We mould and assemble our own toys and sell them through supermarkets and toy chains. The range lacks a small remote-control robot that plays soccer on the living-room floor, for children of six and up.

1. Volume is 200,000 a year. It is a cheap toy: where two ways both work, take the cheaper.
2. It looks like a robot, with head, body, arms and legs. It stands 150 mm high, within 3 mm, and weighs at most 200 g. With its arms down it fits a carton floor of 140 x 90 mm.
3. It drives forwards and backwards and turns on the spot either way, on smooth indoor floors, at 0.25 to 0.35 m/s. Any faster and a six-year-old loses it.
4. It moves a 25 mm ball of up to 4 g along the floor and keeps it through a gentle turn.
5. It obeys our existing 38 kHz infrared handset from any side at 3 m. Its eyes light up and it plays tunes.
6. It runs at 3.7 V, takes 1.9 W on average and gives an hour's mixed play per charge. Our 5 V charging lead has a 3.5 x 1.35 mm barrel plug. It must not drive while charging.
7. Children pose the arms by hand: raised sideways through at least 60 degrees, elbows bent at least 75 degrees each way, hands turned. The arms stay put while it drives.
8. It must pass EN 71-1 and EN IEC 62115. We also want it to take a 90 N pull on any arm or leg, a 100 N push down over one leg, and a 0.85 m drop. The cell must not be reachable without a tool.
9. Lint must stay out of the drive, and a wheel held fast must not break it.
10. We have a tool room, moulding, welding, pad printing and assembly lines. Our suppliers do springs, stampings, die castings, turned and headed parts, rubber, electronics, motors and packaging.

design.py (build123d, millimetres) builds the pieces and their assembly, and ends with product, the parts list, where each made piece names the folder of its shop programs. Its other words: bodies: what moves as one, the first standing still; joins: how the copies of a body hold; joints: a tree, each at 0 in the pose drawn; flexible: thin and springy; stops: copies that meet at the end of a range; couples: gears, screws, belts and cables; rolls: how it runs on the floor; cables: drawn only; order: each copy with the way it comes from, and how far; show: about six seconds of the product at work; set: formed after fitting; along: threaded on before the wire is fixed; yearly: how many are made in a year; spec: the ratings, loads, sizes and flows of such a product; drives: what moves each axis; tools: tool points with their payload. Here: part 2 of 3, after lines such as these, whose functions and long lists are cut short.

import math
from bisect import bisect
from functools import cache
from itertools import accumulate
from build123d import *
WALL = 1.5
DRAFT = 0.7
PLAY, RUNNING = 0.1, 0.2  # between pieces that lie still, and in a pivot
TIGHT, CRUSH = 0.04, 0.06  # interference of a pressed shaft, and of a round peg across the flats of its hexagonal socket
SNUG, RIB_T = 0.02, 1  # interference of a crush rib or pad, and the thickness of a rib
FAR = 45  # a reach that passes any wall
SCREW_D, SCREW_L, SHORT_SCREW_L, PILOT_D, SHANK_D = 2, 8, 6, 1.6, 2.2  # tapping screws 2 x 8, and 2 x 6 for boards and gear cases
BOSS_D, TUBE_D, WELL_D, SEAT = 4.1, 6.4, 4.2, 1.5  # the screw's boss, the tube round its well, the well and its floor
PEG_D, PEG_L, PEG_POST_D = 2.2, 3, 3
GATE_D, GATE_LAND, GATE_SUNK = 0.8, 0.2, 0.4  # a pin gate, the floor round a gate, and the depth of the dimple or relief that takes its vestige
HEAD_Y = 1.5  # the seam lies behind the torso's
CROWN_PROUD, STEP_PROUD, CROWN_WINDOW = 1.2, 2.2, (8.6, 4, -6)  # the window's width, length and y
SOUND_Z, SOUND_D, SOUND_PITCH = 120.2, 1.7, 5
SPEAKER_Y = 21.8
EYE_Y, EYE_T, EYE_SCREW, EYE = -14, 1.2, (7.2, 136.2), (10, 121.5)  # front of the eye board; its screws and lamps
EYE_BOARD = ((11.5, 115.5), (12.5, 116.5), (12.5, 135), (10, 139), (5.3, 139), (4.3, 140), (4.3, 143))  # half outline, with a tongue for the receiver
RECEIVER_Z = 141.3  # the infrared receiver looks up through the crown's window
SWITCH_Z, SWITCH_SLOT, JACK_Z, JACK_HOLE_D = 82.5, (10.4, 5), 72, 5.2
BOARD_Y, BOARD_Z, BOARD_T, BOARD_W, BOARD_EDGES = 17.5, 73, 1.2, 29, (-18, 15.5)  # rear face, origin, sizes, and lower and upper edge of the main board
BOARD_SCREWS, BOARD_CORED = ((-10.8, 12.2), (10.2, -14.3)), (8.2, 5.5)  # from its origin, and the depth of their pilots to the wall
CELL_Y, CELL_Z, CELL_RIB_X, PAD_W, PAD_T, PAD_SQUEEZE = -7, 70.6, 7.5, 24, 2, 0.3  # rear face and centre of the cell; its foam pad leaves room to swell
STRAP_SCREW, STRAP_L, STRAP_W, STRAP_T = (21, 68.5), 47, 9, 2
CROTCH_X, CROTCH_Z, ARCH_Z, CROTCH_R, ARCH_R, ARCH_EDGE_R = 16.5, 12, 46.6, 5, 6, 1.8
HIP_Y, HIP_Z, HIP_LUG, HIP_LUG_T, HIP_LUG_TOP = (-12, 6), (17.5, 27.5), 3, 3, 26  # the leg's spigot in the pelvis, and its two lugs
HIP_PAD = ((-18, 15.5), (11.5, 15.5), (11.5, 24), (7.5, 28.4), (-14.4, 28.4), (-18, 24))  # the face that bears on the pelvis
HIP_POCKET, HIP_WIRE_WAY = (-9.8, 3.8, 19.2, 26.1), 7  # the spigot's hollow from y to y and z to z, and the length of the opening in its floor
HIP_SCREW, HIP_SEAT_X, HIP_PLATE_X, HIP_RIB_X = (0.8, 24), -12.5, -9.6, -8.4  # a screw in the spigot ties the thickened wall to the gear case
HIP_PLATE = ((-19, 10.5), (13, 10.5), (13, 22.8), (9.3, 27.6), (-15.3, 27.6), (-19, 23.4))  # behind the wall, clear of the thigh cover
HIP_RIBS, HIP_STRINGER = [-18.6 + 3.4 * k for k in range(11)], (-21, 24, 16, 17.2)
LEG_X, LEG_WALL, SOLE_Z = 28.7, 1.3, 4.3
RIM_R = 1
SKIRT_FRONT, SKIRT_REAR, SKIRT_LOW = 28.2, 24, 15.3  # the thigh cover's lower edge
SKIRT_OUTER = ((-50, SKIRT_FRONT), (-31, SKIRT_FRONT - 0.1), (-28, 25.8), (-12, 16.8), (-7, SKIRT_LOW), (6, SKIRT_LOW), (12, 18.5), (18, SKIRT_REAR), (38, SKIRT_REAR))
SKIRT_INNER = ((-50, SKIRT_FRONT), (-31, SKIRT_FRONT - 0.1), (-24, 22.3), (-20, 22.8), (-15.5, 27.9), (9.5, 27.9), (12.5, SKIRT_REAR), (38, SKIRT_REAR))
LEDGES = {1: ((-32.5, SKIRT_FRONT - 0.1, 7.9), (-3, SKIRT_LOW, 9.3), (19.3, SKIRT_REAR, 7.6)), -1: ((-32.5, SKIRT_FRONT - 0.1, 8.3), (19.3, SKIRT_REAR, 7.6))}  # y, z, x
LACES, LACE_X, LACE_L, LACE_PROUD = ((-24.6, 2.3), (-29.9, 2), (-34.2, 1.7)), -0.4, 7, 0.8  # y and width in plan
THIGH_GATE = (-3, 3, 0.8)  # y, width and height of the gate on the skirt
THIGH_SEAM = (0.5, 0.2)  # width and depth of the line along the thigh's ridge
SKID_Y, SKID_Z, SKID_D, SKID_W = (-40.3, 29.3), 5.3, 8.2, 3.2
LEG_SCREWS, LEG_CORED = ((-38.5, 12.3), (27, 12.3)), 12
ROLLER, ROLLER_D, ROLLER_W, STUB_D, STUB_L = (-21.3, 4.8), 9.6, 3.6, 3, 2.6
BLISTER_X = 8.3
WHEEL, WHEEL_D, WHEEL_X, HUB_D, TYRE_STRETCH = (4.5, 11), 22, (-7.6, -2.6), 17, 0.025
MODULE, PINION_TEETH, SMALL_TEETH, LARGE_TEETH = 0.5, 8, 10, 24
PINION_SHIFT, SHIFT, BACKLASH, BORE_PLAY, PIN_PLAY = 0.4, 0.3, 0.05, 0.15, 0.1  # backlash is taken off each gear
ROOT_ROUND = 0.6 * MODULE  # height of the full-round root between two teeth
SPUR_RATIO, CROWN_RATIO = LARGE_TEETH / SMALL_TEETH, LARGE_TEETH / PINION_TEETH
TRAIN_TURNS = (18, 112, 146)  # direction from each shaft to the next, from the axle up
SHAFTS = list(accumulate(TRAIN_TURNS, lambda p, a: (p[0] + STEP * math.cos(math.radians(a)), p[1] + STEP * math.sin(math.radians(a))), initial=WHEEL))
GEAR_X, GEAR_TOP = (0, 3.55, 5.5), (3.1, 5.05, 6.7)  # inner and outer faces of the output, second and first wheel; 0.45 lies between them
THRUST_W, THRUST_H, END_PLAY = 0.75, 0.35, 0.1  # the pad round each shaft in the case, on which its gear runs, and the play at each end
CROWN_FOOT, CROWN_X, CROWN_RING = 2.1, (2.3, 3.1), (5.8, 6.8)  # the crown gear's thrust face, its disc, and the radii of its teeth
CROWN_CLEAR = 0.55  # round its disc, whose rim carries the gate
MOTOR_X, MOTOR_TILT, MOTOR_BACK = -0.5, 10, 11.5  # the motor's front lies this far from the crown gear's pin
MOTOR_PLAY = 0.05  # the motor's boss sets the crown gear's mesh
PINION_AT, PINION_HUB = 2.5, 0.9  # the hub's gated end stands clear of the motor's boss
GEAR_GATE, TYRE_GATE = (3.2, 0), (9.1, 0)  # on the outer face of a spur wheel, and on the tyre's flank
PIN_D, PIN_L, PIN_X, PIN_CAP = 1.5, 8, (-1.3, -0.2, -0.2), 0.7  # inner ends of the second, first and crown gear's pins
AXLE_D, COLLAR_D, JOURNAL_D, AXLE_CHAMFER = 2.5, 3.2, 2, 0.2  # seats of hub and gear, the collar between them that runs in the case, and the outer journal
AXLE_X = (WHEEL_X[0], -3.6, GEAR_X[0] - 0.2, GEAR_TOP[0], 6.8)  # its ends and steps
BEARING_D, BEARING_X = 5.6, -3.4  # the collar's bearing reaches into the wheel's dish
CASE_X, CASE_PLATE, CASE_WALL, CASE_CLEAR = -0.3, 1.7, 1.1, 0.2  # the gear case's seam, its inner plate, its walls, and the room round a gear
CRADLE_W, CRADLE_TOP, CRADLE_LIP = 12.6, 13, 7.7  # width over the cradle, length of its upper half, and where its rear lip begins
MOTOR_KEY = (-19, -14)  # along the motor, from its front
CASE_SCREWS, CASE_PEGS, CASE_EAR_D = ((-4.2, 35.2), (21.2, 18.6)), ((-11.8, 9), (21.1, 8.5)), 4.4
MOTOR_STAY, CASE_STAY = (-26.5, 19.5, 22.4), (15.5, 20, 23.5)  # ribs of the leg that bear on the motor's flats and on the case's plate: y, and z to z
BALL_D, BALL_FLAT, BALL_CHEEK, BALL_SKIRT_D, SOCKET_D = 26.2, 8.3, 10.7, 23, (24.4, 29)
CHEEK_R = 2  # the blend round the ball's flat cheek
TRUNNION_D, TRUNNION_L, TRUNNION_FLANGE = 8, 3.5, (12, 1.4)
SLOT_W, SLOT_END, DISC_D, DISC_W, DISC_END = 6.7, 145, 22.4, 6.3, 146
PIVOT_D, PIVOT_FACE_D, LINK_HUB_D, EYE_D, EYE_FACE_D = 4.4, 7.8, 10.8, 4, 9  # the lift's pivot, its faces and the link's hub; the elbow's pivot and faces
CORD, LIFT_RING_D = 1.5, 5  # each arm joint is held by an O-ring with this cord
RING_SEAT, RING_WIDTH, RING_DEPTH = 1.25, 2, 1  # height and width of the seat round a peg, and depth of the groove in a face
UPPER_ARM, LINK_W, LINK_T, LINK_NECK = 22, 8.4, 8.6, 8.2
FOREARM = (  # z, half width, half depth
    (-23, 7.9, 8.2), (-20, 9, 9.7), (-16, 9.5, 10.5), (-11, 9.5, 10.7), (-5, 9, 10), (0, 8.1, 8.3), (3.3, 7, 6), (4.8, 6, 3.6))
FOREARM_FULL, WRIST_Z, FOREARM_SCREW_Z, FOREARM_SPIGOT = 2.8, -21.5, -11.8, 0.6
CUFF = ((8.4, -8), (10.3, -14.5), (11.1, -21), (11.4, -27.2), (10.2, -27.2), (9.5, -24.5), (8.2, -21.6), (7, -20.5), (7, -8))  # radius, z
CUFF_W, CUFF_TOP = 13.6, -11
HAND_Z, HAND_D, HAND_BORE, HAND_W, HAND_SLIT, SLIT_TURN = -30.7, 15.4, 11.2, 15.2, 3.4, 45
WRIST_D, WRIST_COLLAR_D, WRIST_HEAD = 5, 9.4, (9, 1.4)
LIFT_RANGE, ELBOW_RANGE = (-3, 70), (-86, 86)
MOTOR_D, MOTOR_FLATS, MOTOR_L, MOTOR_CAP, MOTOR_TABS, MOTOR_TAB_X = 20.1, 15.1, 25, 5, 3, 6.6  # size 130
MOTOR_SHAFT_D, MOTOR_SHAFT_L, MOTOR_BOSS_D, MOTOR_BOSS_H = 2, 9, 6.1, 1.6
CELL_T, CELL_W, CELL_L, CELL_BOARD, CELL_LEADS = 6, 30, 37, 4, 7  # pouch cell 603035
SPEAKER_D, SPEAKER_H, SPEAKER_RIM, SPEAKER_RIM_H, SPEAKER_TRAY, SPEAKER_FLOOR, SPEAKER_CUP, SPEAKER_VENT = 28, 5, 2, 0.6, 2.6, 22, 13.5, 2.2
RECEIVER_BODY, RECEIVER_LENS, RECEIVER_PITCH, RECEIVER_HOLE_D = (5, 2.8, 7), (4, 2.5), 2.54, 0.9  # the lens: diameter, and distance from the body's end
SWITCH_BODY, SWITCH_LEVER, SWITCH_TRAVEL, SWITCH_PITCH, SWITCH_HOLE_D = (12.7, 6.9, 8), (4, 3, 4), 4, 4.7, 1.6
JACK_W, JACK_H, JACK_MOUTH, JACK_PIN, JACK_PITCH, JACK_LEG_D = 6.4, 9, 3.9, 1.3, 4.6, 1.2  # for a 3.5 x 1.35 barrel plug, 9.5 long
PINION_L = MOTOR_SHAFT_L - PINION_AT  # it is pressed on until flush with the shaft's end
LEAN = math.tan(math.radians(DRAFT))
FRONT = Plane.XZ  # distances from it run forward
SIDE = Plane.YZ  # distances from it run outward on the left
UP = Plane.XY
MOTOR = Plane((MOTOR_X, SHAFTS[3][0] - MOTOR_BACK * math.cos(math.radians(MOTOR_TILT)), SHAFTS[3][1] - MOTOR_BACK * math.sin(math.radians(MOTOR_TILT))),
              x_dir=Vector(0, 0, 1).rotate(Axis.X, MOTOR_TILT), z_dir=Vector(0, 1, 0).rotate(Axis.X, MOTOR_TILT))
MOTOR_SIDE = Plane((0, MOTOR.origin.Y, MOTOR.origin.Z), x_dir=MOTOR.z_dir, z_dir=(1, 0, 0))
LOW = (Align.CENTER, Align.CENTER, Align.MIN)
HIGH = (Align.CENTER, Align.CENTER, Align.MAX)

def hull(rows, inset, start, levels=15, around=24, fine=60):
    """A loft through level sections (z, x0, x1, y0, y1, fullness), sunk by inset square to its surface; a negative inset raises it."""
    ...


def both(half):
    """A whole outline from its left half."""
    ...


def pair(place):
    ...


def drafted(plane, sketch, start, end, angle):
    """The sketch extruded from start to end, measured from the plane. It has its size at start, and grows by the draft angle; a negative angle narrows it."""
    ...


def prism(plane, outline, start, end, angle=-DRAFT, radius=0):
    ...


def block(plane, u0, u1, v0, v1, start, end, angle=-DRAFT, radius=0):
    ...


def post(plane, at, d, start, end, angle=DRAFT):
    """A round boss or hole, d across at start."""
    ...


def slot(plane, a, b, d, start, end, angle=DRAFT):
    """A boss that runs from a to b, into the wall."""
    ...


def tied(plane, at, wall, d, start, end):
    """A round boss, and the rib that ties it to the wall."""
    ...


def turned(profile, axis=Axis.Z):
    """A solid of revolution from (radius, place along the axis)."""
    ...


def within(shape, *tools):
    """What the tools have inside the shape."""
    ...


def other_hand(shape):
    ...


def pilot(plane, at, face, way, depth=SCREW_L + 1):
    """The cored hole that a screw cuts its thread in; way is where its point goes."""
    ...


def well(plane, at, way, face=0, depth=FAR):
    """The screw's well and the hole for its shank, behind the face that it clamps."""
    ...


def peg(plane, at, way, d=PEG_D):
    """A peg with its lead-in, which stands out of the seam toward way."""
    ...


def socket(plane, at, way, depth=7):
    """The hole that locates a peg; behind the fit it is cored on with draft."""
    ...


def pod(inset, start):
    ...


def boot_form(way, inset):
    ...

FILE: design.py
def blister(inset):
    """The bulge under the outer side that covers the output gear."""
    radius = MODULE * (LARGE_TEETH / 2 + 1 - SHIFT) + CASE_CLEAR + CASE_WALL + 0.3 + LEG_WALL
    return post(SIDE, WHEEL, 2 * (radius - inset), 0, BLISTER_X - inset, -1)


def wheel_well():
    return post(SIDE, WHEEL, WHEEL_D + 1, 1, WHEEL_X[0] - 0.6, -DRAFT)


def roller_well(way):
    return [post(SIDE, ROLLER, ROLLER_D + 0.8, -way, way * (ROLLER_W / 2 + 0.25), 0), post(SIDE, ROLLER, STUB_D + RUNNING, 0, way * (ROLLER_W / 2 + STUB_L + 0.3), 0)]


def skid(y, way):
    with BuildPart() as fin:
        add(post(SIDE, (y, SKID_Z), SKID_D, 0, way * SKID_W / 2, -2))
        fillet(fin.faces().sort_by(Axis.X)[-(way > 0)].edges(), SKID_W / 2 - 0.3)
    return fin.part


def stay(place, face, way):
    """A rib from the wall that bears on the drive."""
    y, z0, z1 = place
    return block(SIDE, y - RIB_T / 2, y + RIB_T / 2, z0, z1, face, way * 13, DRAFT)


def leg_shell(way, outer, inner):
    """What both shells share: the boot, half of each skid, the roller's bearing, the ledges under the thigh cover, and the posts and ribs that hold the gear case."""
    case_face = CASE_X + CASE_WALL + 0.2 if way > 0 else CASE_X - CASE_PLATE
    with BuildPart() as shell:
        add(boot_form(way, 0))
        fillet([e for e in shell.edges() if (e @ 0.5).Z > SKIRT_LOW and way * (e @ 0.5).X > 0.1], RIM_R)
        add([*[skid(y, way) for y in SKID_Y], post(SIDE, ROLLER, STUB_D + 2.6, 0, way * (ROLLER_W / 2 + STUB_L + 1.5), -2), *outer])
        add(within(pod(LEG_WALL, 90 + 90 * way), block(SIDE, -2 * FAR, 2 * FAR, SOLE_Z + LEG_WALL, FAR - 10, 0, way * 15)), mode=Mode.SUBTRACT)
        ledges = [block(SIDE, y - 0.6, y + 0.6, z - 2.2, z - PLAY, way * x, way * 13, DRAFT) for y, z, x in LEDGES[way]]
        posts = [part for at in CASE_PEGS for part in tied(SIDE, at, (at[0], SOLE_Z), PEG_POST_D + 0.3 if way > 0 else BOSS_D, case_face, way * 13)]
        posts.append(stay(MOTOR_STAY, MOTOR_X + way * MOTOR_FLATS / 2, way))
        add(within(boot_form(way, LEG_WALL / 2), post(SIDE, ROLLER, STUB_D + 2.4, 0, way * 13), *ledges, *posts, *inner))
        add(roller_well(way), mode=Mode.SUBTRACT)
    return shell.part


CASE_FACE = SIDE.offset(CASE_X - CASE_PLATE)  # the gear case's inner face
LEG_JOINT = -3.5  # the screws' bosses meet here, clear of the motor's terminals


def thigh_gate_relief():
    """A shallow pocket inside the boot's wall, opposite the thigh cover's gate."""
    y, width, height = THIGH_GATE
    reach = width / 2 + 2 * GATE_LAND
    return within(pod(LEG_WALL - GATE_SUNK + PLAY / 2, 180), block(SIDE, y - reach, y + reach, SKIRT_LOW - PLAY / 2, SKIRT_LOW + height + 2 * GATE_LAND, 9, 13))


@cache
def make_left_leg_outer():
    with BuildPart() as shell:
        add(leg_shell(1, [blister(0)], [post(SIDE, at, BOSS_D, 0, 13) for at in LEG_SCREWS]))
        add([blister(LEG_WALL), thigh_gate_relief()], mode=Mode.SUBTRACT)
        add([post(SIDE, at, BOSS_D, 0, LEG_JOINT, -DRAFT) for at in LEG_SCREWS])
        add([pilot(SIDE, at, LEG_JOINT, 1, LEG_CORED) for at in LEG_SCREWS], mode=Mode.SUBTRACT)
        add([p for at in CASE_PEGS for p in (*peg(CASE_FACE, at, -1), post(CASE_FACE, at, PEG_D, 0, CASE_PLATE + 2, 0.55))])
    return shell.part


HIP_FACE = CROTCH_X - LEG_X
HIP_END = HIP_FACE - WALL - HIP_LUG_T


def hip_lugs():
    """Root, way along y and bearing face of each lug. The faces press on the inside of the pelvis's drafted wall."""
    return [(y, s, HIP_FACE - WALL - LEAN * (abs(y) + HIP_LUG / 2) + SNUG) for y, s in zip(HIP_Y, (-1, 1))]


def hip_windows():
    """Windows behind the hip's two lugs, through which the core forms them, and the way for the motor's wires and plug."""
    y, _, z0, z1 = HIP_POCKET
    lugs = [block(SIDE, root, root + s * (HIP_LUG + 0.1), HIP_Z[0] + 0.1, HIP_LUG_TOP + 0.1, face, -8, DRAFT) for root, s, face in hip_lugs()]
    return [*lugs, block(SIDE, y + 0.2, y + 0.2 + HIP_WIRE_WAY, z0 + 0.2, z1 - 0.2, HIP_SEAT_X - 0.2, -8, DRAFT, 1)]


def hip_spigot():
    """It tapers fore and aft with the pelvis's notch, and wedges in it."""
    (front, rear), low, high = HIP_Y, HIP_Z[0] - SNUG, HIP_Z[1] + SNUG
    outline = [*[(y, low + LEAN * abs(y)) for y in (front, 0, rear)], *[(y, high - LEAN * abs(y)) for y in (rear, 0, front)]]
    lugs = [block(SIDE, root - s, root + s * HIP_LUG, HIP_Z[0] + 0.25, HIP_LUG_TOP, face, HIP_END) for root, s, face in hip_lugs()]
    return [prism(SIDE, outline, HIP_FACE + 0.3, HIP_END), *lugs]


def hip_ribs():
    """The wall is thickened behind the spigot, and ribbed along it and down to the sole."""
    ribs = [block(SIDE, y - RIB_T / 2, y + RIB_T / 2, SOLE_Z, HIP_STRINGER[2] + 0.5, HIP_RIB_X, -13, DRAFT) for y in HIP_RIBS]
    return [prism(SIDE, HIP_PLATE, HIP_PLATE_X, -13, DRAFT), block(SIDE, *HIP_STRINGER, HIP_RIB_X, -13, DRAFT), *ribs]


@cache
def make_left_leg_inner():
    tubes = [post(SIDE, at, TUBE_D, LEG_JOINT, -13) for at in LEG_SCREWS]
    with BuildPart() as shell:
        add(leg_shell(-1, [prism(SIDE, HIP_PAD, HIP_FACE, -9, DRAFT)], [*tubes, *hip_ribs(), stay(CASE_STAY, CASE_X - CASE_PLATE, -1)]))
        add(hip_spigot())
        add([block(SIDE, *HIP_POCKET, HIP_SEAT_X, HIP_END - 1, DRAFT, 1), post(SIDE, HIP_SCREW, SHANK_D, HIP_SEAT_X - 1, HIP_RIB_X, 0)], mode=Mode.SUBTRACT)
        add([*hip_windows(), wheel_well()], mode=Mode.SUBTRACT)
        add([cut for at in LEG_SCREWS for cut in well(SIDE, at, 1, LEG_JOINT)], mode=Mode.SUBTRACT)
        add([cut for at in CASE_PEGS for cut in socket(CASE_FACE, at, -1)], mode=Mode.SUBTRACT)
    return shell.part


def under_skirt():
    return [prism(SIDE, [*edge, (edge[-1][0], -10), (edge[0][0], -10)], 0, way * 30, 0) for way, edge in ((1, SKIRT_OUTER), (-1, SKIRT_INNER))]


THIGH_INSET, THIGH_T = LEG_WALL + 0.12, 1.1


def lace(y, width):
    reach = (LACE_L - width) / 2
    with BuildPart() as rib:
        add(within(pod(THIGH_INSET - LACE_PROUD, 90), slot(UP, (LACE_X - reach, y), (LACE_X + reach, y), width, 32, 47, 0)))
        chamfer(rib.edges().filter_by(GeomType.BSPLINE), LACE_PROUD / 2)
    return rib.part


@cache
def make_left_thigh():
    with BuildPart() as thigh:
        add(pod(THIGH_INSET, 90))
        with BuildPart(mode=Mode.SUBTRACT):  # the seam
            add(block(SIDE, -2 * FAR, 2 * FAR, SKIRT_LOW, 2 * FAR, LACE_X - THIGH_SEAM[0] / 2, LACE_X + THIGH_SEAM[0] / 2, 0))
            add(pod(THIGH_INSET + THIGH_SEAM[1], 90), mode=Mode.SUBTRACT)
        add([lace(*size) for size in LACES])
        add(pod(THIGH_INSET + THIGH_T, 90), mode=Mode.SUBTRACT)
        add(under_skirt(), mode=Mode.SUBTRACT)
    return thigh.part


@cache
def make_right_leg_outer():
    return other_hand(make_left_leg_outer())


@cache
def make_right_leg_inner():
    return other_hand(make_left_leg_inner())


@cache
def make_right_thigh():
    return other_hand(make_left_thigh())


@cache
def make_roller():
    with BuildPart() as roller:
        with BuildSketch(Plane.XZ):
            with BuildLine():
                r, h, stub = ROLLER_D / 2, ROLLER_W / 2, ROLLER_W / 2 + STUB_L
                half = [(r - 0.4, h - 0.3), (r - 0.8, h - 0.1), (r - 1.3, h - 0.1), (r - 1.5, h - 0.6), (STUB_D / 2 + 0.8, h - 0.6), (STUB_D / 2 + 0.6, h), (STUB_D / 2 + 0.15, h), (STUB_D / 2, h + 0.2), (STUB_D / 2, stub - 0.3), (STUB_D / 2 - 0.3, stub), (0, stub)]
                Polyline(*half, *[(u, -v) for u, v in half[::-1]])
                ThreePointArc((r - 0.4, 0.3 - h), (r, 0), (r - 0.4, h - 0.3))
            make_face()
        revolve(axis=Axis.Z)
    return roller.part


PRESSURE = math.radians(20)


def tip_radius(teeth, shift):
    return MODULE * (teeth / 2 + 1 + shift) - {PINION_TEETH: 0.1, SMALL_TEETH: 0.05}.get(teeth, 0)


def half_tooth(teeth, shift, radius):
    """Half the angle that an involute tooth takes up at that radius."""
    involute = lambda a: math.tan(a) - a
    base = MODULE * teeth / 2 * math.cos(PRESSURE)
    thick = MODULE * (math.pi / 2 + 2 * shift * math.tan(PRESSURE)) - BACKLASH
    return thick / (MODULE * teeth) + involute(PRESSURE) - involute(math.acos(min(base / radius, 1)))


def spur(teeth, shift, z0, z1):
    """A spur gear with a tooth on +x and full-round roots. Under the base circle a large wheel's flanks are parallel, a small one's radial."""
    root, tip, base = MODULE * (teeth / 2 - 1.25 + shift), tip_radius(teeth, shift), MODULE * teeth / 2 * math.cos(PRESSURE)
    foot = min(root + ROOT_ROUND, base - 0.1)
    half = lambda r: half_tooth(teeth, shift, r) * (max(base / r, 1) if teeth > SMALL_TEETH else 1)
    with BuildPart() as gear:
        with BuildSketch(Plane.XY.offset(z0)):
            with BuildLine():
                for k in range(teeth):
                    at = lambda r, s, n=k: Vector(r, 0).rotate(Axis.Z, 360 * n / teeth + s * math.degrees(half(r)))
                    for s in (1, -1):
                        Line(at(foot, s), at(base, s))
                        ThreePointArc(at(base, s), at((base + tip) / 2, s), at(tip, s))
                    Line(at(tip, -1), at(tip, 1))
                    ThreePointArc(at(foot, 1), at(root, 0, k + 0.5), at(foot, -1, k + 1))
            make_face()
        extrude(amount=z1 - z0)
    return gear.part


def bore(d, z0, z1):
    """A hole with a lead-in at both ends."""
    return turned([(0, z0), (d / 2 + 0.15, z0), (d / 2, z0 + 0.15), (d / 2, z1 - 0.15), (d / 2 + 0.15, z1), (0, z1)])


def gate_dimple(at, face):
    """It sinks a pin gate under a face that runs close to its neighbour."""
    return post(UP, at, GATE_D + 2 * GATE_LAND, face - GATE_SUNK, face + GATE_SUNK, 10)


@cache
def make_pinion():
    with BuildPart() as pinion:
        add(spur(PINION_TEETH, PINION_SHIFT, PINION_HUB, PINION_L))
        Cylinder(tip_radius(PINION_TEETH, PINION_SHIFT) + 0.05, PINION_HUB, align=LOW)
        add(bore(MOTOR_SHAFT_D - TIGHT, 0, PINION_L), mode=Mode.SUBTRACT)
    return pinion.part


def crown_tooth():
    """A face gear's tooth: at each radius it is the rack that runs with the pinion there."""
    with BuildPart() as tooth:
        for r in (CROWN_RING[0], sum(CROWN_RING) / 2, CROWN_RING[1] - 0.05):
            rolling = r / CROWN_RATIO
            slope = math.tan(math.acos(MODULE * PINION_TEETH / 2 * math.cos(PRESSURE) / rolling))
            pitch_half = math.pi * r / LARGE_TEETH - rolling * half_tooth(PINION_TEETH, PINION_SHIFT, rolling) - BACKLASH
            half = lambda z: pitch_half + (z - MOTOR_X - rolling) * slope
            top, root = MOTOR_X + MODULE * (PINION_TEETH / 2 - 1 + PINION_SHIFT) + 0.05, CROWN_X[0] + 0.05
            with BuildSketch(Plane.YZ.offset(r)):
                Polygon((-max(half(top), 0.08), top), (max(half(top), 0.08), top), (half(root), root), (-half(root), root), align=None)
        loft(ruled=True)
    return tooth.part


@cache
def make_crown_gear():
    """Its z is the leg's x. The face teeth have a gap on +x."""
    top = GEAR_TOP[2]
    with BuildPart() as gear:
        add(turned([(0, CROWN_FOOT), (1.7, CROWN_FOOT), (1.7, CROWN_X[0]), (CROWN_RING[1], CROWN_X[0]), (CROWN_RING[1], CROWN_X[1]), (0, CROWN_X[1])]))
        with PolarLocations(0, LARGE_TEETH, 180 / LARGE_TEETH):
            add(crown_tooth())
        add(spur(SMALL_TEETH, SHIFT, CROWN_X[1], top))
        add(bore(PIN_D + PIN_PLAY, CROWN_FOOT, top), mode=Mode.SUBTRACT)
    return gear.part


def compound_gear(k):
    """Its z is the leg's x. The small wheel reaches down to the large wheel that it drives."""
    with BuildPart() as gear:
        add([spur(LARGE_TEETH, -SHIFT, GEAR_X[k], GEAR_TOP[k]), spur(SMALL_TEETH, SHIFT, GEAR_X[k - 1], GEAR_X[k])])
        add([bore(PIN_D + PIN_PLAY, GEAR_X[k - 1], GEAR_TOP[k]), gate_dimple(GEAR_GATE, GEAR_TOP[k])], mode=Mode.SUBTRACT)
    return gear.part


@cache
def make_first_gear():
    return compound_gear(2)


@cache
def make_second_gear():
    return compound_gear(1)


@cache
def make_output_gear():
    """Its z is the leg's x. At the stalled 11.6 N a tooth's root bears 32 MPa, half of what acetal yields at."""
    ends = AXLE_X[2], GEAR_TOP[0]
    with BuildPart() as gear:
        add([spur(LARGE_TEETH, -SHIFT, GEAR_X[0], GEAR_TOP[0]), post(UP, (0, 0), BEARING_D, ends[0], GEAR_X[0], 0)])
        add([bore(AXLE_D - TIGHT, *ends), gate_dimple(GEAR_GATE, GEAR_TOP[0])], mode=Mode.SUBTRACT)
    return gear.part


AXLE_KNURLS = ((AXLE_X[0] + 0.5, AXLE_X[1] - 0.5), (AXLE_X[2] + 0.5, AXLE_X[3] - 0.4))  # under the hub and the output gear


def axle_profile():
    """Radius and place along the axle. Hub and gear are pressed home against the collar; the outer end stands proud of the case, for the anvil."""
    (start, hub, gear, step, end), c = AXLE_X, AXLE_CHAMFER
    seat, collar_r, journal = AXLE_D / 2, COLLAR_D / 2, JOURNAL_D / 2
    return [(0, start), (seat - c, start), (seat, start + c), (seat, hub), (collar_r, hub), (collar_r, gear), (seat, gear), (seat, step - 2 * c), (journal, step), (journal, end - c), (journal - c, end), (0, end)]


@cache
def make_axle():
    with BuildPart() as axle:
        add(turned(axle_profile()))
    return axle.part


TYRE_W, BEAD = WHEEL_X[1] - WHEEL_X[0], (0.4, 1.6)  # the bead round the hub that keeps the tyre on: height, width


def hub_rim():
    r, h = HUB_D / 2, TYRE_W / 2
    return [(r, -h), (r, -BEAD[1] / 2), (r + BEAD[0], -BEAD[1] / 4), (r + BEAD[0], BEAD[1] / 4), (r, BEAD[1] / 2), (r, h)]


@cache
def make_wheel_hub():
    h, shoulder = TYRE_W / 2, AXLE_X[1] - sum(WHEEL_X) / 2
    dish = lambda s, end: [(HUB_D / 2 - 1.2, s * h), (HUB_D / 2 - 1.3, s * 0.7), (AXLE_D + 0.2, s * 0.7), (AXLE_D + 0.1, end), (0, end)]
    with BuildPart() as hub:
        add(turned([*hub_rim(), *dish(1, shoulder), *dish(-1, -h)[::-1]]))
        add(bore(AXLE_D - 0.03, -h, shoulder), mode=Mode.SUBTRACT)
    return hub.part


@cache
def make_tyre():
    """As moulded, with bore and tread undersize: stretched over the hub, it has the wheel's diameter."""
    tread = (WHEEL_D - HUB_D * TYRE_STRETCH) / 2
    with BuildPart() as tyre:
        add(turned([*[(r * (1 - TYRE_STRETCH), z) for r, z in hub_rim()], (tread, TYRE_W / 2), (tread, -TYRE_W / 2)]))
        fillet([e for e in tyre.edges().filter_by(GeomType.CIRCLE) if e.radius > tread - 0.01], 0.8)
        add(gate_dimple(TYRE_GATE, TYRE_W / 2), mode=Mode.SUBTRACT)
    return tyre.part


def trough(way, radius, u0, u1):
    """A round channel along the motor's axis; in the inner half its sides rise straight to the seam."""
    with BuildPart() as channel:
        with BuildSketch(MOTOR.offset(u0)):
            Circle(radius)
            if way < 0:
                Rectangle(2 * radius, radius, align=(Align.CENTER, Align.MIN))
        extrude(amount=u1 - u0)
    return channel.part


WHEEL_ROOM, CROWN_ROOM, SMALL_ROOM = tip_radius(LARGE_TEETH, -SHIFT) + CASE_CLEAR, CROWN_RING[1] + CROWN_CLEAR, tip_radius(SMALL_TEETH, SHIFT) + CASE_CLEAR
CEILING = THRUST_H + END_PLAY
GEAR_ROOMS = [(SHAFTS[k], WHEEL_ROOM, GEAR_TOP[k] + CEILING) for k in range(3)] + [(SHAFTS[3], CROWN_ROOM, CROWN_X[1] + CEILING), (SHAFTS[3], SMALL_ROOM, GEAR_TOP[2] + CEILING)]
CASE_TOP = GEAR_TOP[2] + CEILING + 0.9
PINS = list(zip(SHAFTS[1:], PIN_X))


def motor_room(way):
    """Room for the motor's can, its front boss and the pinion."""
    rooms = [(MOTOR_D / 2 + MOTOR_PLAY, -MOTOR_L - 0.2, 0.15), (MOTOR_BOSS_D / 2 + MOTOR_PLAY, -1, 1.8), (tip_radius(PINION_TEETH, PINION_SHIFT) + CASE_CLEAR, 1.5, MOTOR_SHAFT_L + 0.3)]
    return [within(trough(way, r, -FAR, FAR), block(MOTOR_SIDE, u0, u1, -15, 15, CASE_X - way, MOTOR_X + way * (MOTOR_FLATS / 2 + MOTOR_PLAY))) for r, u0, u1 in rooms]


def gear_rooms():
    """The gears' rooms in the outer half, with a thrust pad round each shaft. The crown gear's pad leaves half the play, and so keeps the face teeth in mesh."""
    faces = [*(top + END_PLAY for top in GEAR_TOP), GEAR_TOP[2] + END_PLAY / 2]
    with BuildPart() as rooms:
        add([post(SIDE, at, 2 * radius, top, CASE_X - 1, DRAFT) for at, radius, top in GEAR_ROOMS])
        add([post(SIDE, at, d + 2 * THRUST_W, face, face + CEILING, 0) for at, d, face in zip(SHAFTS, (JOURNAL_D, *[PIN_D] * len(PINS)), faces)], mode=Mode.SUBTRACT)
    return rooms.part


def case_holes(way):
    """Holes for the greased axle, blind ones for the pins, and those for the screws and the leg's pegs; in the outer half the gears' rooms too."""
    if way > 0:
        holes = [gear_rooms(), *[post(SIDE, at, PIN_D + 0.04, 0, x + PIN_L + PLAY, 0) for at, x in PINS],
                 *[pilot(SIDE, at, CASE_X, 1, SHORT_SCREW_L + 1) for at in CASE_SCREWS]]
    else:
        holes = [*[post(SIDE, at, PIN_D - 0.02, x, 5, 0) for at, x in PINS], *[post(SIDE, at, SHANK_D, -3, 3, 0) for at in CASE_SCREWS]]
    return [*holes, post(SIDE, WHEEL, (JOURNAL_D if way > 0 else COLLAR_D) + BORE_PLAY, -4, 7.5, 0), *[post(SIDE, at, PEG_D + 0.25, -3, 4, 0) for at in CASE_PEGS]]


def case_half(way, extra):
    """What both halves share: the flange with its ears, and the motor's cradle."""
    reach, lip = MOTOR_D / 2 + CASE_WALL + 0.1, -MOTOR_L - 0.2 - CASE_WALL - 0.2
    front = lambda v: tuple(MOTOR_SIDE.from_local_coords((0.5, v, 0)))[1:]
    with BuildPart() as half:
        with BuildSketch(SIDE.offset(CASE_X)):
            for at, radius, _ in GEAR_ROOMS[:4]:
                with Locations(at):
                    Circle(radius + CASE_WALL + 0.1)
            Polygon(CASE_PEGS[0], WHEEL, SHAFTS[2], SHAFTS[3], CASE_SCREWS[0], front(reach - 0.5), front(-reach + 0.5), align=None)
            for ear, root in zip([*CASE_SCREWS, *CASE_PEGS], (SHAFTS[3], SHAFTS[1], front(-reach + 2), SHAFTS[1])):
                SlotCenterPoint(((ear[0] + root[0]) / 2, (ear[1] + root[1]) / 2), ear, CASE_EAR_D)
        extrude(amount=CASE_WALL + 0.2 if way > 0 else -CASE_PLATE)
        cradle = [(1.4, 13), (-CRADLE_TOP, 13), (-CRADLE_TOP, -CRADLE_LIP), (lip, -CRADLE_LIP), (lip, -13), (1.4, -13)]
        add(within(trough(way, reach, -FAR, FAR), prism(MOTOR_SIDE, cradle, CASE_X, MOTOR_X + way * CRADLE_W / 2)))
        key = block(MOTOR_SIDE, *MOTOR_KEY, -12.5, -4.8, CASE_X, MOTOR_X + way * (MOTOR_FLATS / 2 + WALL - 0.2))  # laps over a flat, so that the can doesn't turn
        add(within(trough(way, reach + 0.4, -FAR, FAR), key))
        add(within(trough(way, 4, -FAR, FAR), block(MOTOR_SIDE, 0.5, MOTOR_SHAFT_L + 1.4, -5, 5, CASE_X, way * 6)))
        add(extra)
        add(motor_room(way), mode=Mode.SUBTRACT)
        add(case_holes(way), mode=Mode.SUBTRACT)
    return half.part


def cup(at, d, top, edge=0.5):
    with BuildPart() as body:
        add(post(SIDE, at, d, CASE_X, top, -1))
        chamfer(body.faces().sort_by(Axis.X)[-1].edges(), edge)
    return body.part

@cache
def make_left_case_outer():
    cups = [cup(at, 2 * (radius + CASE_WALL + 0.05), top + CASE_WALL if top < GEAR_TOP[2] else CASE_TOP) for at, radius, top in GEAR_ROOMS]
    caps = [cup(at, 4, x + PIN_L + PLAY + PIN_CAP, 0.4) for at, x in PINS]
    bosses = [post(SIDE, WHEEL, 4.4, CASE_X, AXLE_X[-1] - 0.8, -1), *[post(SIDE, at, CASE_EAR_D - 0.1, CASE_X, CASE_X + 4.5, -1) for at in CASE_SCREWS]]
    return case_half(1, cups + caps + bosses)


@cache
def make_left_case_inner():
    with BuildPart() as spacer:  # holds the first wheel above the crown gear
        add(post(SIDE, SHAFTS[2], 4.2, CASE_X - 0.5, GEAR_X[1] - END_PLAY, -DRAFT))
        add([post(SIDE, SHAFTS[3], 2 * CROWN_RING[1] + 0.3, CASE_X - 1, 5, DRAFT), post(SIDE, SHAFTS[3], 2 * CROWN_ROOM, CROWN_FOOT, 5, DRAFT)], mode=Mode.SUBTRACT)
    seats = [post(SIDE, SHAFTS[1], 3.8, CASE_X - 0.5, GEAR_X[0] - END_PLAY, 0), post(SIDE, SHAFTS[3], 3.8, CASE_X - 0.5, CROWN_FOOT - END_PLAY, 0)]
    with BuildPart() as tyre_room:
        add(post(SIDE, WHEEL, WHEEL_D + 0.7, CASE_X - CASE_PLATE, -9, DRAFT))
        add(post(SIDE, WHEEL, BEARING_D + 1, CASE_X, -10, 0), mode=Mode.SUBTRACT)
    with BuildPart() as case:
        add(case_half(-1, [spacer.part, *seats, post(SIDE, WHEEL, BEARING_D, BEARING_X, CASE_X - 0.5), post(SIDE, HIP_SCREW, BOSS_D, HIP_PLATE_X, CASE_X - 0.5, 0.55)]))
        add([tyre_room.part, pilot(SIDE, HIP_SCREW, HIP_PLATE_X, 1, HIP_SEAT_X + SCREW_L + 0.6 - HIP_PLATE_X)], mode=Mode.SUBTRACT)
    return case.part


@cache
def make_right_case_outer():
    return other_hand(make_left_case_outer())


@cache
def make_right_case_inner():
    return other_hand(make_left_case_inner())


# ---------------------------------------------------------------- Arms
def ray(angle, length):
    """A place in the shoulder's seam: the angle runs from straight down, outward and over the top."""
    return length * math.sin(math.radians(angle)), -length * math.cos(math.radians(angle))


def ring_groove(plane, bore_d, face, way=-1):
    """The groove in a face for an O-ring with that bore; way is into the piece."""
    return post(plane, (0, 0), bore_d + 2 * CORD + 0.4, face - way * 0.3, face + way * RING_DEPTH, 0)


def ball_form(way, inset):
    """Half of the shoulder ball with its flat cheek, skirt, trunnion and flange, about the swing axis x. An inset gives the room inside."""
    r, flat, skirt = BALL_D / 2 - inset, inset - BALL_FLAT, BALL_SKIRT_D / 2 - inset
    neck_end, (flange_d, flange_t) = -BALL_FLAT - TRUNNION_L, TRUNNION_FLANGE
    crease = -0.3 * r
    stub = [(neck_end + 0.1, TRUNNION_D / 2), (neck_end, flange_d / 2), (neck_end - flange_t, flange_d / 2), (neck_end - flange_t - 0.1, 0)]
    if inset:
        stub = [(neck_end - flange_t + inset - 0.2, TRUNNION_D / 2 - inset), (neck_end - flange_t + inset - 0.3, 0)]
    with BuildPart() as ball:
        with BuildSketch(Plane((0, 0, 0), x_dir=(1, 0, 0), z_dir=(0, -way, 0))):
            with BuildLine():
                Polyline((crease, math.sqrt(r * r - crease * crease)), (flat + 0.25, skirt), (flat, TRUNNION_D / 2 - inset), *stub, (r, 0))
                ThreePointArc((r, 0), (0, r), (crease, math.sqrt(r * r - crease * crease)))
            make_face()
        revolve(axis=Axis.X, revolution_arc=180)
        split(bisect_by=FRONT.offset(way * (BALL_CHEEK - inset)), keep=Keep.BOTTOM if way > 0 else Keep.TOP)
        if not inset:
            fillet(ball.faces().sort_by(Axis.Y)[-(way < 0)].edges(), CHEEK_R)
    return ball.part


def ball_slot(way):
    """The slot in which the link lifts; its lower end is the link's lower stop."""
    turn = lambda u, v: tuple(Vector(u, v).rotate(Axis.Z, LIFT_RANGE[0]))[:2]
    outline = [turn(-LINK_NECK / 2, 0), turn(-LINK_NECK / 2, -BALL_D), (BALL_D, -BALL_D), (BALL_D, BALL_D), ray(SLOT_END, BALL_D), (0, 0)]
    return prism(FRONT, outline, -way * PLAY, way * SLOT_W / 2)


def ball_half(way):
    with BuildPart() as half:
        add(ball_form(way, 0))
        add(ball_slot(way), mode=Mode.SUBTRACT)
        add(ball_form(way, WALL - 0.1), mode=Mode.SUBTRACT)
        add(within(ball_form(way, WALL / 2), post(FRONT, (0, 0), PIVOT_FACE_D, way * (DISC_W + RUNNING) / 2, way * BALL_D)))  # its face bears on the link or on its friction ring
    return half.part


BALL_JOINT = -DISC_W / 2 - 0.8  # the pivot enters the rear boss


@cache
def make_left_ball_front():
    with BuildPart() as ball:
        add(ball_half(1))
        add(post(FRONT, (0, 0), PIVOT_D, DISC_W / 2 + 0.5, BALL_JOINT, -0.55))
        add(pilot(FRONT, (0, 0), BALL_JOINT, 1, BALL_CHEEK - WALL - BALL_JOINT), mode=Mode.SUBTRACT)
    return ball.part


@cache
def make_left_ball_rear():
    with BuildPart() as ball:
        add(ball_half(-1))
        add([post(FRONT, (0, 0), PIVOT_D + PLAY, 0, BALL_JOINT, 0), *well(FRONT, (0, 0), 1, BALL_JOINT)], mode=Mode.SUBTRACT)
    return ball.part


@cache
def make_right_ball_front():
    return other_hand(make_left_ball_front())


@cache
def make_right_ball_rear():
    return other_hand(make_left_ball_rear())


LINK_SPLIT = -BALL_D / 2  # the link is thicker below the ball


@cache
def make_link():
    """The upper arm: a sector that fills the ball's slot, and an eye for the elbow a quarter turn from it."""
    r = DISC_D / 2
    with BuildSketch() as head:
        Circle(r)
        Polygon((0, 0), ray(DISC_END, 3 * r), (-3 * r, 3 * r), (-3 * r, -3 * r), (0, -3 * r), align=None, mode=Mode.SUBTRACT)
        Circle(LINK_HUB_D / 2)
        Rectangle(LINK_NECK, 1.2 - LINK_SPLIT, align=(Align.CENTER, Align.MAX))
    with BuildSketch() as pocket:  # keeps the wall even
        Circle(r - 1.6)
        Polygon((0, 0), ray(DISC_END - 14, 3 * r), (-3 * r, 3 * r), (-3 * r, -3 * r), (-LINK_NECK / 2 + 1.6, -3 * r), (-LINK_NECK / 2 + 1.6, 0), align=None, mode=Mode.SUBTRACT)
        Circle(LINK_HUB_D / 2 + 0.2, mode=Mode.SUBTRACT)
    with BuildSketch() as shank:
        with Locations((0, -UPPER_ARM)):
            Circle(LINK_T / 2)
            Rectangle(LINK_T, UPPER_ARM + LINK_SPLIT, align=(Align.CENTER, Align.MIN))
    with BuildPart() as link:
        for way in (1, -1):
            add([drafted(FRONT, head.sketch, 0, way * DISC_W / 2, -1), drafted(SIDE, shank.sketch, 0, way * LINK_W / 2, -1)])
        add([drafted(FRONT, pocket.sketch, way, way * DISC_W, 0) for way in (1, -1)], mode=Mode.SUBTRACT)
        add([block(SIDE, 2 - LINK_T / 2, LINK_T / 2 - 2, EYE_D / 2 + 1.5 - UPPER_ARM, LINK_SPLIT - 1.8, way, way * LINK_W, 1, 0.6) for way in (1, -1)], mode=Mode.SUBTRACT)
        add([post(FRONT, (0, 0), PIVOT_D + RUNNING, -DISC_W, DISC_W, 0), post(SIDE, (0, -UPPER_ARM), EYE_D + RUNNING, -LINK_W, LINK_W, 0)], mode=Mode.SUBTRACT)
        add(ring_groove(FRONT, LIFT_RING_D, DISC_W / 2), mode=Mode.SUBTRACT)
    return link.part


@cache
def forearm_form(way, inset):
    body = hull(tuple((z, -x, x, -y, y, FOREARM_FULL) for z, x, y in FOREARM), inset, 90 + 90 * way, 12)
    return within(body, block(SIDE, -FAR, FAR, WRIST_Z + inset, FAR, 0, way * 15))


def elbow_notch(way):
    """The fork for the link's eye. Its floor rises both ways, and is the elbow's stop."""
    stop, reach = math.radians(ELBOW_RANGE[1]), 15
    floor = lambda y: (y, (y * math.cos(stop) - LINK_T / 2) / math.sin(stop))
    with BuildSketch() as notch:
        Polygon(*both([floor(0), floor(reach), (reach, reach)]), align=None)
        Circle(LINK_T / 2 + 0.3)
    return drafted(SIDE, notch.sketch, -way * PLAY, way * (LINK_W / 2 + 0.25), -DRAFT)


WRIST_SEAT = WRIST_Z + WALL + RING_WIDTH  # the face that the hand's head bears on
ELBOW_FACE = (LINK_W + RUNNING) / 2


def wrist_hole():
    """The journal, and behind it the seat of the friction ring."""
    return [post(UP, (0, 0), WRIST_D + RUNNING, WRIST_Z - 1, WRIST_SEAT + 1, 0), post(UP, (0, 0), WRIST_D + 2 * RING_SEAT, WRIST_SEAT - RING_WIDTH, WRIST_SEAT + 1, 0)]


def forearm_half(way, outer, boss):
    with BuildPart() as half:
        add([forearm_form(way, 0), *outer])
        add(forearm_form(way, WALL), mode=Mode.SUBTRACT)
        floor = block(SIDE, -20, 20, -LINK_T / 2 - WALL, 1 - LINK_T / 2, 0, way * 12, DRAFT)
        seat = block(SIDE, -WRIST_HEAD[0] / 2 - 0.6, WRIST_HEAD[0] / 2 + 0.6, WRIST_Z + 1, WRIST_SEAT, 0, way * 12, DRAFT)
        add(within(forearm_form(way, WALL / 2), floor, seat, boss))
        add([elbow_notch(way), *wrist_hole()], mode=Mode.SUBTRACT)
        add(within(forearm_form(way, WALL / 2), post(SIDE, (0, 0), EYE_FACE_D, way * ELBOW_FACE, way * 10)))
        if way > 0:
            add(ring_groove(SIDE, EYE_D, ELBOW_FACE, 1), mode=Mode.SUBTRACT)
        add(post(SIDE, (0, 0), EYE_D, way * (ELBOW_FACE + RING_DEPTH + 0.3), way * PLAY, 0))
        add(post(SIDE, (0, 0), EYE_D - 2.2, 0, way * 6, -DRAFT), mode=Mode.SUBTRACT)
    return half.part


def cuff():
    """The guard over the back of the hand. It stands clear of the hand's whole turn."""
    return within(turned(CUFF), block(SIDE, -CUFF_W / 2, CUFF_W / 2, CUFF[3][1] + 0.1, CUFF_TOP, 5, 13, -2, 4.5))


@cache
def make_forearm_outer():
    at = (0, FOREARM_SCREW_Z)
    with BuildPart() as outer:
        add(forearm_half(1, [cuff()], post(SIDE, at, BOSS_D, 0, 12)))
        add(post(SIDE, at, BOSS_D, 0, -FOREARM_SPIGOT, 0))  # spigot
        add(pilot(SIDE, at, -FOREARM_SPIGOT, 1, 8), mode=Mode.SUBTRACT)
    return outer.part


@cache
def make_forearm_inner():
    at = (0, FOREARM_SCREW_Z)
    with BuildPart() as inner:
        add(forearm_half(-1, [], post(SIDE, at, TUBE_D, 0, -12)))
        add([post(SIDE, at, BOSS_D + 0.1, 1, -FOREARM_SPIGOT, 0), *well(SIDE, at, 1, -FOREARM_SPIGOT)], mode=Mode.SUBTRACT)
    return inner.part


@cache
def make_hand():
    """A C-shaped grip about y, on a headed peg that rises along z."""
    face, head_d, head_t = WRIST_Z - HAND_Z - PLAY, *WRIST_HEAD
    neck_top = WRIST_SEAT - HAND_Z + PLAY
    lean = HAND_W / 2 * math.tan(math.radians(1))
    outer, inner, h = HAND_D / 2, HAND_BORE / 2, HAND_W / 2
    with BuildPart() as hand:
        with BuildSketch(Plane.XY):
            half = [(outer - lean, h - 0.5), (outer - lean - 0.5, h), (inner + lean + 0.4, h), (inner + lean, h - 0.4)]
            Polygon((outer, 0), *half, (inner, 0), *[(r, -y) for r, y in half[::-1]], align=None)
        revolve(axis=Axis.Y)
        add(turned([(0, inner + 0.3), (WRIST_COLLAR_D / 2, inner + 0.3), (WRIST_COLLAR_D / 2, face - 0.1), (WRIST_D / 2, face), (WRIST_D / 2, neck_top), (head_d / 2, neck_top + 0.06),
                    (head_d / 2, neck_top + head_t - 0.1), (0, neck_top + head_t - 0.03)]))
        slit = Plane((0, 0, 0), x_dir=Vector(1, 0, 0).rotate(Axis.Y, SLIT_TURN), z_dir=(0, -1, 0))
        add([block(slit, -HAND_SLIT / 2, HAND_SLIT / 2, -HAND_D, -inner + 1.5, 0, way * HAND_W, 1) for way in (1, -1)], mode=Mode.SUBTRACT)
    return hand.part


# ---------------------------------------------------------------- Boards
SIGNAL, POWER, CELL_LEAD = (1.25, 3, 3.2, 4.2, 6), (2, 3.9, 4.5, 6, 8), (2.5, 4.9, 5.75, 7, 9.8)  # series of plugs: pitch, length beyond the poles, width, height of the socket and mated
PLUGS = {"cell": (10.4, 2.9), "right motor": (-4.2, -14.5), "left motor": (3.4, -14.5), "eyes": (-9.2, -3.2), "speaker": (-0.6, 4)}  # on the main board
EYE_PLUG = (0, 0)  # on the eye board
SWITCH_AT, JACK_AT = (0, SWITCH_Z - BOARD_Z), (0, JACK_Z - BOARD_Z)
BOARD_TAPER = ((12, BOARD_EDGES[0]), (13.1, -16.5), (BOARD_W / 2, -4))  # it narrows with the backpack
BOARD_OUTLINE = both([*BOARD_TAPER, (BOARD_W / 2, BOARD_EDGES[1] - 1), (BOARD_W / 2 - 1, BOARD_EDGES[1])])
EYE_Z = 129.5  # the eye board's origin
EYE_OUTLINE = both([(x, z - EYE_Z) for x, z in EYE_BOARD])
RECEIVER_AT = (0, RECEIVER_Z - EYE_Z)
RECEIVER_PINS = [(k * RECEIVER_PITCH, RECEIVER_AT[1]) for k in (-1, 0, 1)]
EYE_HOLES = pair((EYE_SCREW[0], EYE_SCREW[1] - EYE_Z))


def bare_board(outline, thickness, holes):
    with BuildPart() as board:
        with BuildSketch():
            Polygon(*outline, align=None)
            for at, d in holes:
                with Locations(at):
                    Circle(d / 2, mode=Mode.SUBTRACT)
        extrude(amount=thickness)
    return board.part


SWITCH_PINS = [(SWITCH_AT[0] + k * SWITCH_PITCH, SWITCH_AT[1]) for k in (-1, 0, 1)]
JACK_PINS = [(JACK_AT[0] + k * JACK_PITCH / 2, JACK_AT[1]) for k in (-1, 1)]


@cache
def make_main_board():
    return bare_board(BOARD_OUTLINE, BOARD_T, [*[(at, SHANK_D) for at in BOARD_SCREWS], *[(at, SWITCH_HOLE_D) for at in SWITCH_PINS], *[(at, JACK_LEG_D) for at in JACK_PINS]])


@cache
def make_eye_board():
    return bare_board(EYE_OUTLINE, EYE_T, [*[(at, SHANK_D) for at in EYE_HOLES], *[(at, RECEIVER_HOLE_D) for at in RECEIVER_PINS]])


def tapping_screw(length):
    with BuildPart() as screw:
        add(turned([(0, -length), (0.2, -length), (SCREW_D / 2, 1.6 - length), (SCREW_D / 2, 0), (1.9, 0), (1.9, 0.95), (1.3, 1.65), (0, 1.65)]))
        with Locations((0, 0, 1.65)):
            with PolarLocations(0, 2, 0, 180):
                Box(2.1, 0.5, 0.8, align=HIGH, mode=Mode.SUBTRACT)  # cross recess
    return screw.part


@cache
def make_screw():
    return tapping_screw(SCREW_L)


@cache
def make_short_screw():
    return tapping_screw(SHORT_SCREW_L)


def o_ring(bore_d):
    """Drawn unsqueezed."""
    with BuildPart() as rubber:
        Torus((bore_d + CORD) / 2, CORD / 2)
    return rubber.part


@cache
def make_swing_ring():
    return o_ring(TRUNNION_D)


@cache
def make_lift_ring():
    return o_ring(LIFT_RING_D)


@cache
def make_elbow_ring():
    return o_ring(EYE_D)


@cache
def make_wrist_ring():
    return o_ring(WRIST_D)


@cache
def make_gear_pin():
    with BuildPart() as pin:
        Cylinder(PIN_D / 2, PIN_L, align=LOW)
        chamfer(pin.edges().filter_by(GeomType.CIRCLE), 0.15)
    return pin.part


@cache
def make_motor():
    with BuildPart() as motor:
        for less, top, length in ((0, 0, MOTOR_L - MOTOR_CAP), (1, MOTOR_CAP - MOTOR_L, MOTOR_CAP)):  # steel can, plastic end cap
            with BuildSketch(Plane.XY.offset(top)):
                Circle((MOTOR_D - less) / 2)
                Rectangle(MOTOR_D + 1, MOTOR_FLATS - less, mode=Mode.INTERSECT)
            extrude(amount=-length)
        fillet(motor.faces().sort_by(Axis.Z)[-1].edges(), 0.9)
        Cylinder(MOTOR_BOSS_D / 2, MOTOR_BOSS_H, align=LOW)
        Cylinder(MOTOR_SHAFT_D / 2 + 0.02, 2 * MOTOR_BOSS_H + 2, mode=Mode.SUBTRACT)
        with Locations((0, 0, -MOTOR_L)):
            Cylinder(MOTOR_BOSS_D / 2, MOTOR_TABS / 2, align=HIGH)  # rear bearing
            with GridLocations(2 * MOTOR_TAB_X, 0, 2, 1):
                Box(0.4, 2, MOTOR_TABS, align=HIGH)  # terminals
    return motor.part


@cache
def make_motor_shaft():
    with BuildPart() as shaft:
        with Locations((0, 0, MOTOR_SHAFT_L)):
            Cylinder(MOTOR_SHAFT_D / 2, MOTOR_SHAFT_L + MOTOR_BOSS_H + 0.9, align=HIGH)
        chamfer(shaft.edges().group_by(Axis.Z)[-1], 0.2)
    return shaft.part


@cache
def make_motor_capacitor():
    """A ceramic disc behind the motor's bearing, with a leg on each terminal."""
    with BuildPart() as capacitor:
        with Locations((0, 0, -MOTOR_L - MOTOR_TABS + 0.5)):
            Cylinder(2, 1.6)
            fillet(capacitor.edges().filter_by(GeomType.CIRCLE), 0.6)
            Cylinder(0.25, 2 * MOTOR_TAB_X - 0.4, rotation=(0, 90, 0))
    return capacitor.part


@cache
def make_cell():
    """It stands on z = 0 with its length along x; the protection board is at -x."""
    with BuildPart() as cell:
        with Locations((CELL_BOARD / 2, 0, 0)):
            Box(CELL_L - CELL_BOARD, CELL_W, CELL_T, align=LOW)
        fillet(cell.edges().filter_by(Axis.X), 0.3 * CELL_T)
        with Locations(((CELL_BOARD - CELL_L) / 2, 0, CELL_T / 2)):
            Box(CELL_BOARD, CELL_W - 3, 3.6)
    return cell.part


@cache
def make_cell_pad():
    with BuildPart() as pad:
        Box(PAD_W, PAD_W, PAD_T, align=LOW)
    return pad.part


def make_speaker_basket():
    a, b, g = SPEAKER_D / 2 - SPEAKER_RIM - 0.8, SPEAKER_FLOOR / 2, -SPEAKER_RIM_H
    with BuildPart() as basket:
        with BuildSketch(Plane.XZ):  # 0.5 mm sheet, pressed to a tray with a flat rim
            with BuildLine():
                Polyline((0, -SPEAKER_TRAY), (b, -SPEAKER_TRAY), (a, g), (SPEAKER_D / 2, g), (SPEAKER_D / 2, g - 0.5), (a + 0.5, g - 0.5), (b + 0.4, -SPEAKER_TRAY - 0.5), (0, -SPEAKER_TRAY - 0.5), close=True)
            make_face()
        revolve(axis=Axis.Z)
        with PolarLocations((SPEAKER_CUP + SPEAKER_FLOOR) / 4, 6):
            Cylinder(SPEAKER_VENT / 2, 100, mode=Mode.SUBTRACT)
        with Locations((0, 0, -SPEAKER_H)):
            Cylinder(SPEAKER_CUP / 2, SPEAKER_H - SPEAKER_TRAY, align=(Align.CENTER, Align.CENTER, Align.MIN))  # the magnet in its cup
        fillet(basket.edges().group_by(Axis.Z)[0], 0.5)
    return basket.part


def make_speaker_cone():
    a, g, c = SPEAKER_D / 2 - SPEAKER_RIM, -SPEAKER_RIM_H, SPEAKER_CUP * 0.36
    roll, low = 0.07 * SPEAKER_D, -SPEAKER_TRAY + 0.6
    with BuildPart() as cone:
        with BuildSketch(Plane.XZ):  # rim, roll, cone and dome: one curve drawn twice, 0.25 mm apart
            with BuildLine():
                for up in (0, 0.25):
                    Line((a - 0.02, g + up), (a - 0.8, g + up))
                    ThreePointArc((a - 0.8, g + up), (a - 0.8 - roll / 2, g + up + 0.1 * roll), (a - 0.8 - roll, g + up))
                    Line((a - 0.8 - roll, g + up), (c, low + up))
                    ThreePointArc((c, low + up), (c / 2, low + up + 0.19 * c), (0, low + up + 0.25 * c))
                Line((a - 0.02, g), (a - 0.02, g + 0.25))
                Line((0, low + 0.25 * c), (0, low + 0.25 * c + 0.25))
            make_face()
        revolve(axis=Axis.Z)
    return cone.part


def make_speaker_gasket():
    with BuildPart() as gasket:
        Cylinder(SPEAKER_D / 2, SPEAKER_RIM_H, align=(Align.CENTER, Align.CENTER, Align.MAX))
        Cylinder(SPEAKER_D / 2 - SPEAKER_RIM, SPEAKER_RIM_H, align=(Align.CENTER, Align.CENTER, Align.MAX), mode=Mode.SUBTRACT)
    return gasket.part


def make_speaker_terminals():
    wide = (SPEAKER_FLOOR - SPEAKER_CUP) / 2 - 0.6
    with BuildPart() as terminals:
        with Locations((0, -(SPEAKER_FLOOR + SPEAKER_CUP) / 4, -SPEAKER_TRAY - 0.5)):
            Box(SPEAKER_CUP * 0.38, wide, 0.6, align=(Align.CENTER, Align.CENTER, Align.MAX))
        with Locations((-SPEAKER_CUP * 0.1, -(SPEAKER_FLOOR + SPEAKER_CUP) / 4, -SPEAKER_TRAY - 1.1), (SPEAKER_CUP * 0.1, -(SPEAKER_FLOOR + SPEAKER_CUP) / 4, -SPEAKER_TRAY - 1.1)):
            Cylinder(min(wide, SPEAKER_CUP * 0.2) * 0.4, 0.2, align=(Align.CENTER, Align.CENTER, Align.MAX))  # solder
    return terminals.part


@cache
def make_switch():
    length, width, height = SWITCH_BODY
    with BuildPart() as body:
        Box(length, width, height, align=LOW)
        with Locations((0, 0, height)):
            Box(SWITCH_LEVER[0] + SWITCH_TRAVEL, SWITCH_LEVER[1] + 0.2, 1, align=HIGH, mode=Mode.SUBTRACT)
        with GridLocations(SWITCH_PITCH, 0, 3, 1):
            Box(1.2, 0.4, 3.2, align=HIGH)
    return body.part


@cache
def make_switch_lever():
    """Drawn at the -x end of its travel, which is on."""
    with BuildPart() as lever:
        with Locations((-SWITCH_TRAVEL / 2, 0, SWITCH_BODY[2] - 0.95)):
            Box(SWITCH_LEVER[0], SWITCH_LEVER[1], SWITCH_LEVER[2] + 0.95, align=LOW)
        chamfer(lever.edges().group_by(Axis.Z)[-1], 0.4)
    return lever.part


@cache
def make_charging_socket():
    with BuildPart() as jack:
        Box(JACK_W, JACK_W, JACK_H, align=LOW)
        with Locations((0, 0, JACK_H)):
            Cylinder(JACK_MOUTH / 2, JACK_H - 2, align=HIGH, mode=Mode.SUBTRACT)
        Cylinder(JACK_PIN / 2, JACK_H - 1, align=LOW)
        with GridLocations(JACK_PITCH, 0, 2, 1):
            Box(0.3, 0.9, 3, align=HIGH)
    return jack.part


@cache
def make_receiver():
    """It stands on its leads at z = 0, and its lens looks along -y."""
    (width, thick, high), (lens_d, from_end) = RECEIVER_BODY, RECEIVER_LENS
    lens_z = CROWN_WINDOW[2] - EYE_Y - EYE_T
    with BuildPart() as receiver:
        with Locations((0, 0, lens_z + from_end)):
            Box(width + 0.8, thick, high, align=HIGH)
        with Locations((0, -thick / 2, lens_z)):
            Sphere(lens_d / 2)
        with Locations((0, 0, -EYE_T - 0.8)):
            with GridLocations(RECEIVER_PITCH, 0, 3, 1):
                Box(0.5, 0.4, lens_z, align=LOW)
    return receiver.part


def plug(poles, series, grow=0):
    """A keyed wire plug, as it sits in a socket that stands on z = 0."""
    pitch, beyond, width, rim, top = series
    with BuildPart() as housing:
        with Locations((0, 0, rim / 4)):
            Box((poles - 1) * pitch + beyond - 1.2 + grow, width - 1.2 + grow, top - rim / 4, align=LOW)
            with Locations((0, width / 2 - 0.5, 0)):
                Box(pitch / 2 - grow, 1, top - rim / 4, align=LOW)  # key
    return housing.part


def header(poles, series):
    """The plug's socket, which grips it."""
    pitch, beyond, width, rim, _ = series
    with BuildPart() as housing:
        Box((poles - 1) * pitch + beyond, width, rim, align=LOW)
        add(plug(poles, series, -SNUG), mode=Mode.SUBTRACT)
    return housing.part


@cache
def make_cell_plug():
    return plug(3, CELL_LEAD)


@cache
def make_cell_socket():
    return header(3, CELL_LEAD)


@cache
def make_power_plug():
    return plug(2, POWER)


@cache
def make_power_socket():
    return header(2, POWER)


@cache
def make_speaker_plug():
    return plug(2, SIGNAL)


@cache
def make_speaker_socket():
    return header(2, SIGNAL)


@cache
def make_five_pole_plug():
    return plug(5, SIGNAL)


@cache
def make_five_pole_socket():
    return header(5, SIGNAL)


# ---------------------------------------------------------------- Places; side is 1 on the left and -1 on the right
SIDES = {1: "left", -1: "right"}
HEAD = Pos(0, HEAD_Y, 0)
MAIN_BOARD = Plane((0, BOARD_Y, BOARD_Z), x_dir=(1, 0, 0), z_dir=(0, -1, 0)).location  # its parts face the chest
EYE_BOARD_AT = Plane((0, HEAD_Y + EYE_Y + EYE_T, EYE_Z), x_dir=(1, 0, 0), z_dir=(0, -1, 0)).location
SPEAKER = Plane((0, HEAD_Y + SPEAKER_Y, SOUND_Z), x_dir=(-1, 0, 0), z_dir=(0, 1, 0)).location
STRAP = Plane((0, CELL_Y, STRAP_SCREW[1]), x_dir=(1, 0, 0), z_dir=(0, 1, 0)).location
CELL = Plane((0, CELL_Y, CELL_Z), x_dir=(1, 0, 0), z_dir=(0, -1, 0)).location


def behind(board, at):
    return board * Pos(*at) * Rot(180, 0, 0)


def on_top(name, turn=0):
    return MAIN_BOARD * Pos(*PLUGS[name], BOARD_T) * Rot(0, 0, turn)


def leg(side):
    return Pos(side * LEG_X, 0, 0)


def on_shaft(side, at, x=0, turn=0):
    """In a leg, with z outward along the shaft."""
    return Plane((side * (LEG_X + x), *at), x_dir=Vector(0, 1, 0).rotate(Axis.X, turn), z_dir=(side, 0, 0)).location


def motor_place(side):
    return Plane((side * (LEG_X + MOTOR_X), MOTOR.origin.Y, MOTOR.origin.Z), x_dir=MOTOR.x_dir, z_dir=MOTOR.z_dir).location


def meshed(turn, toward_driver):
    """How a large wheel must stand to mesh with a small one that stands at turn."""
    return toward_driver + 180 / LARGE_TEETH - (turn - toward_driver - 180) / SPUR_RATIO


GEAR_TURNS = list(accumulate(TRAIN_TURNS[::-1], meshed, initial=MOTOR_TILT + 180))[::-1]  # output, second, first and crown gear
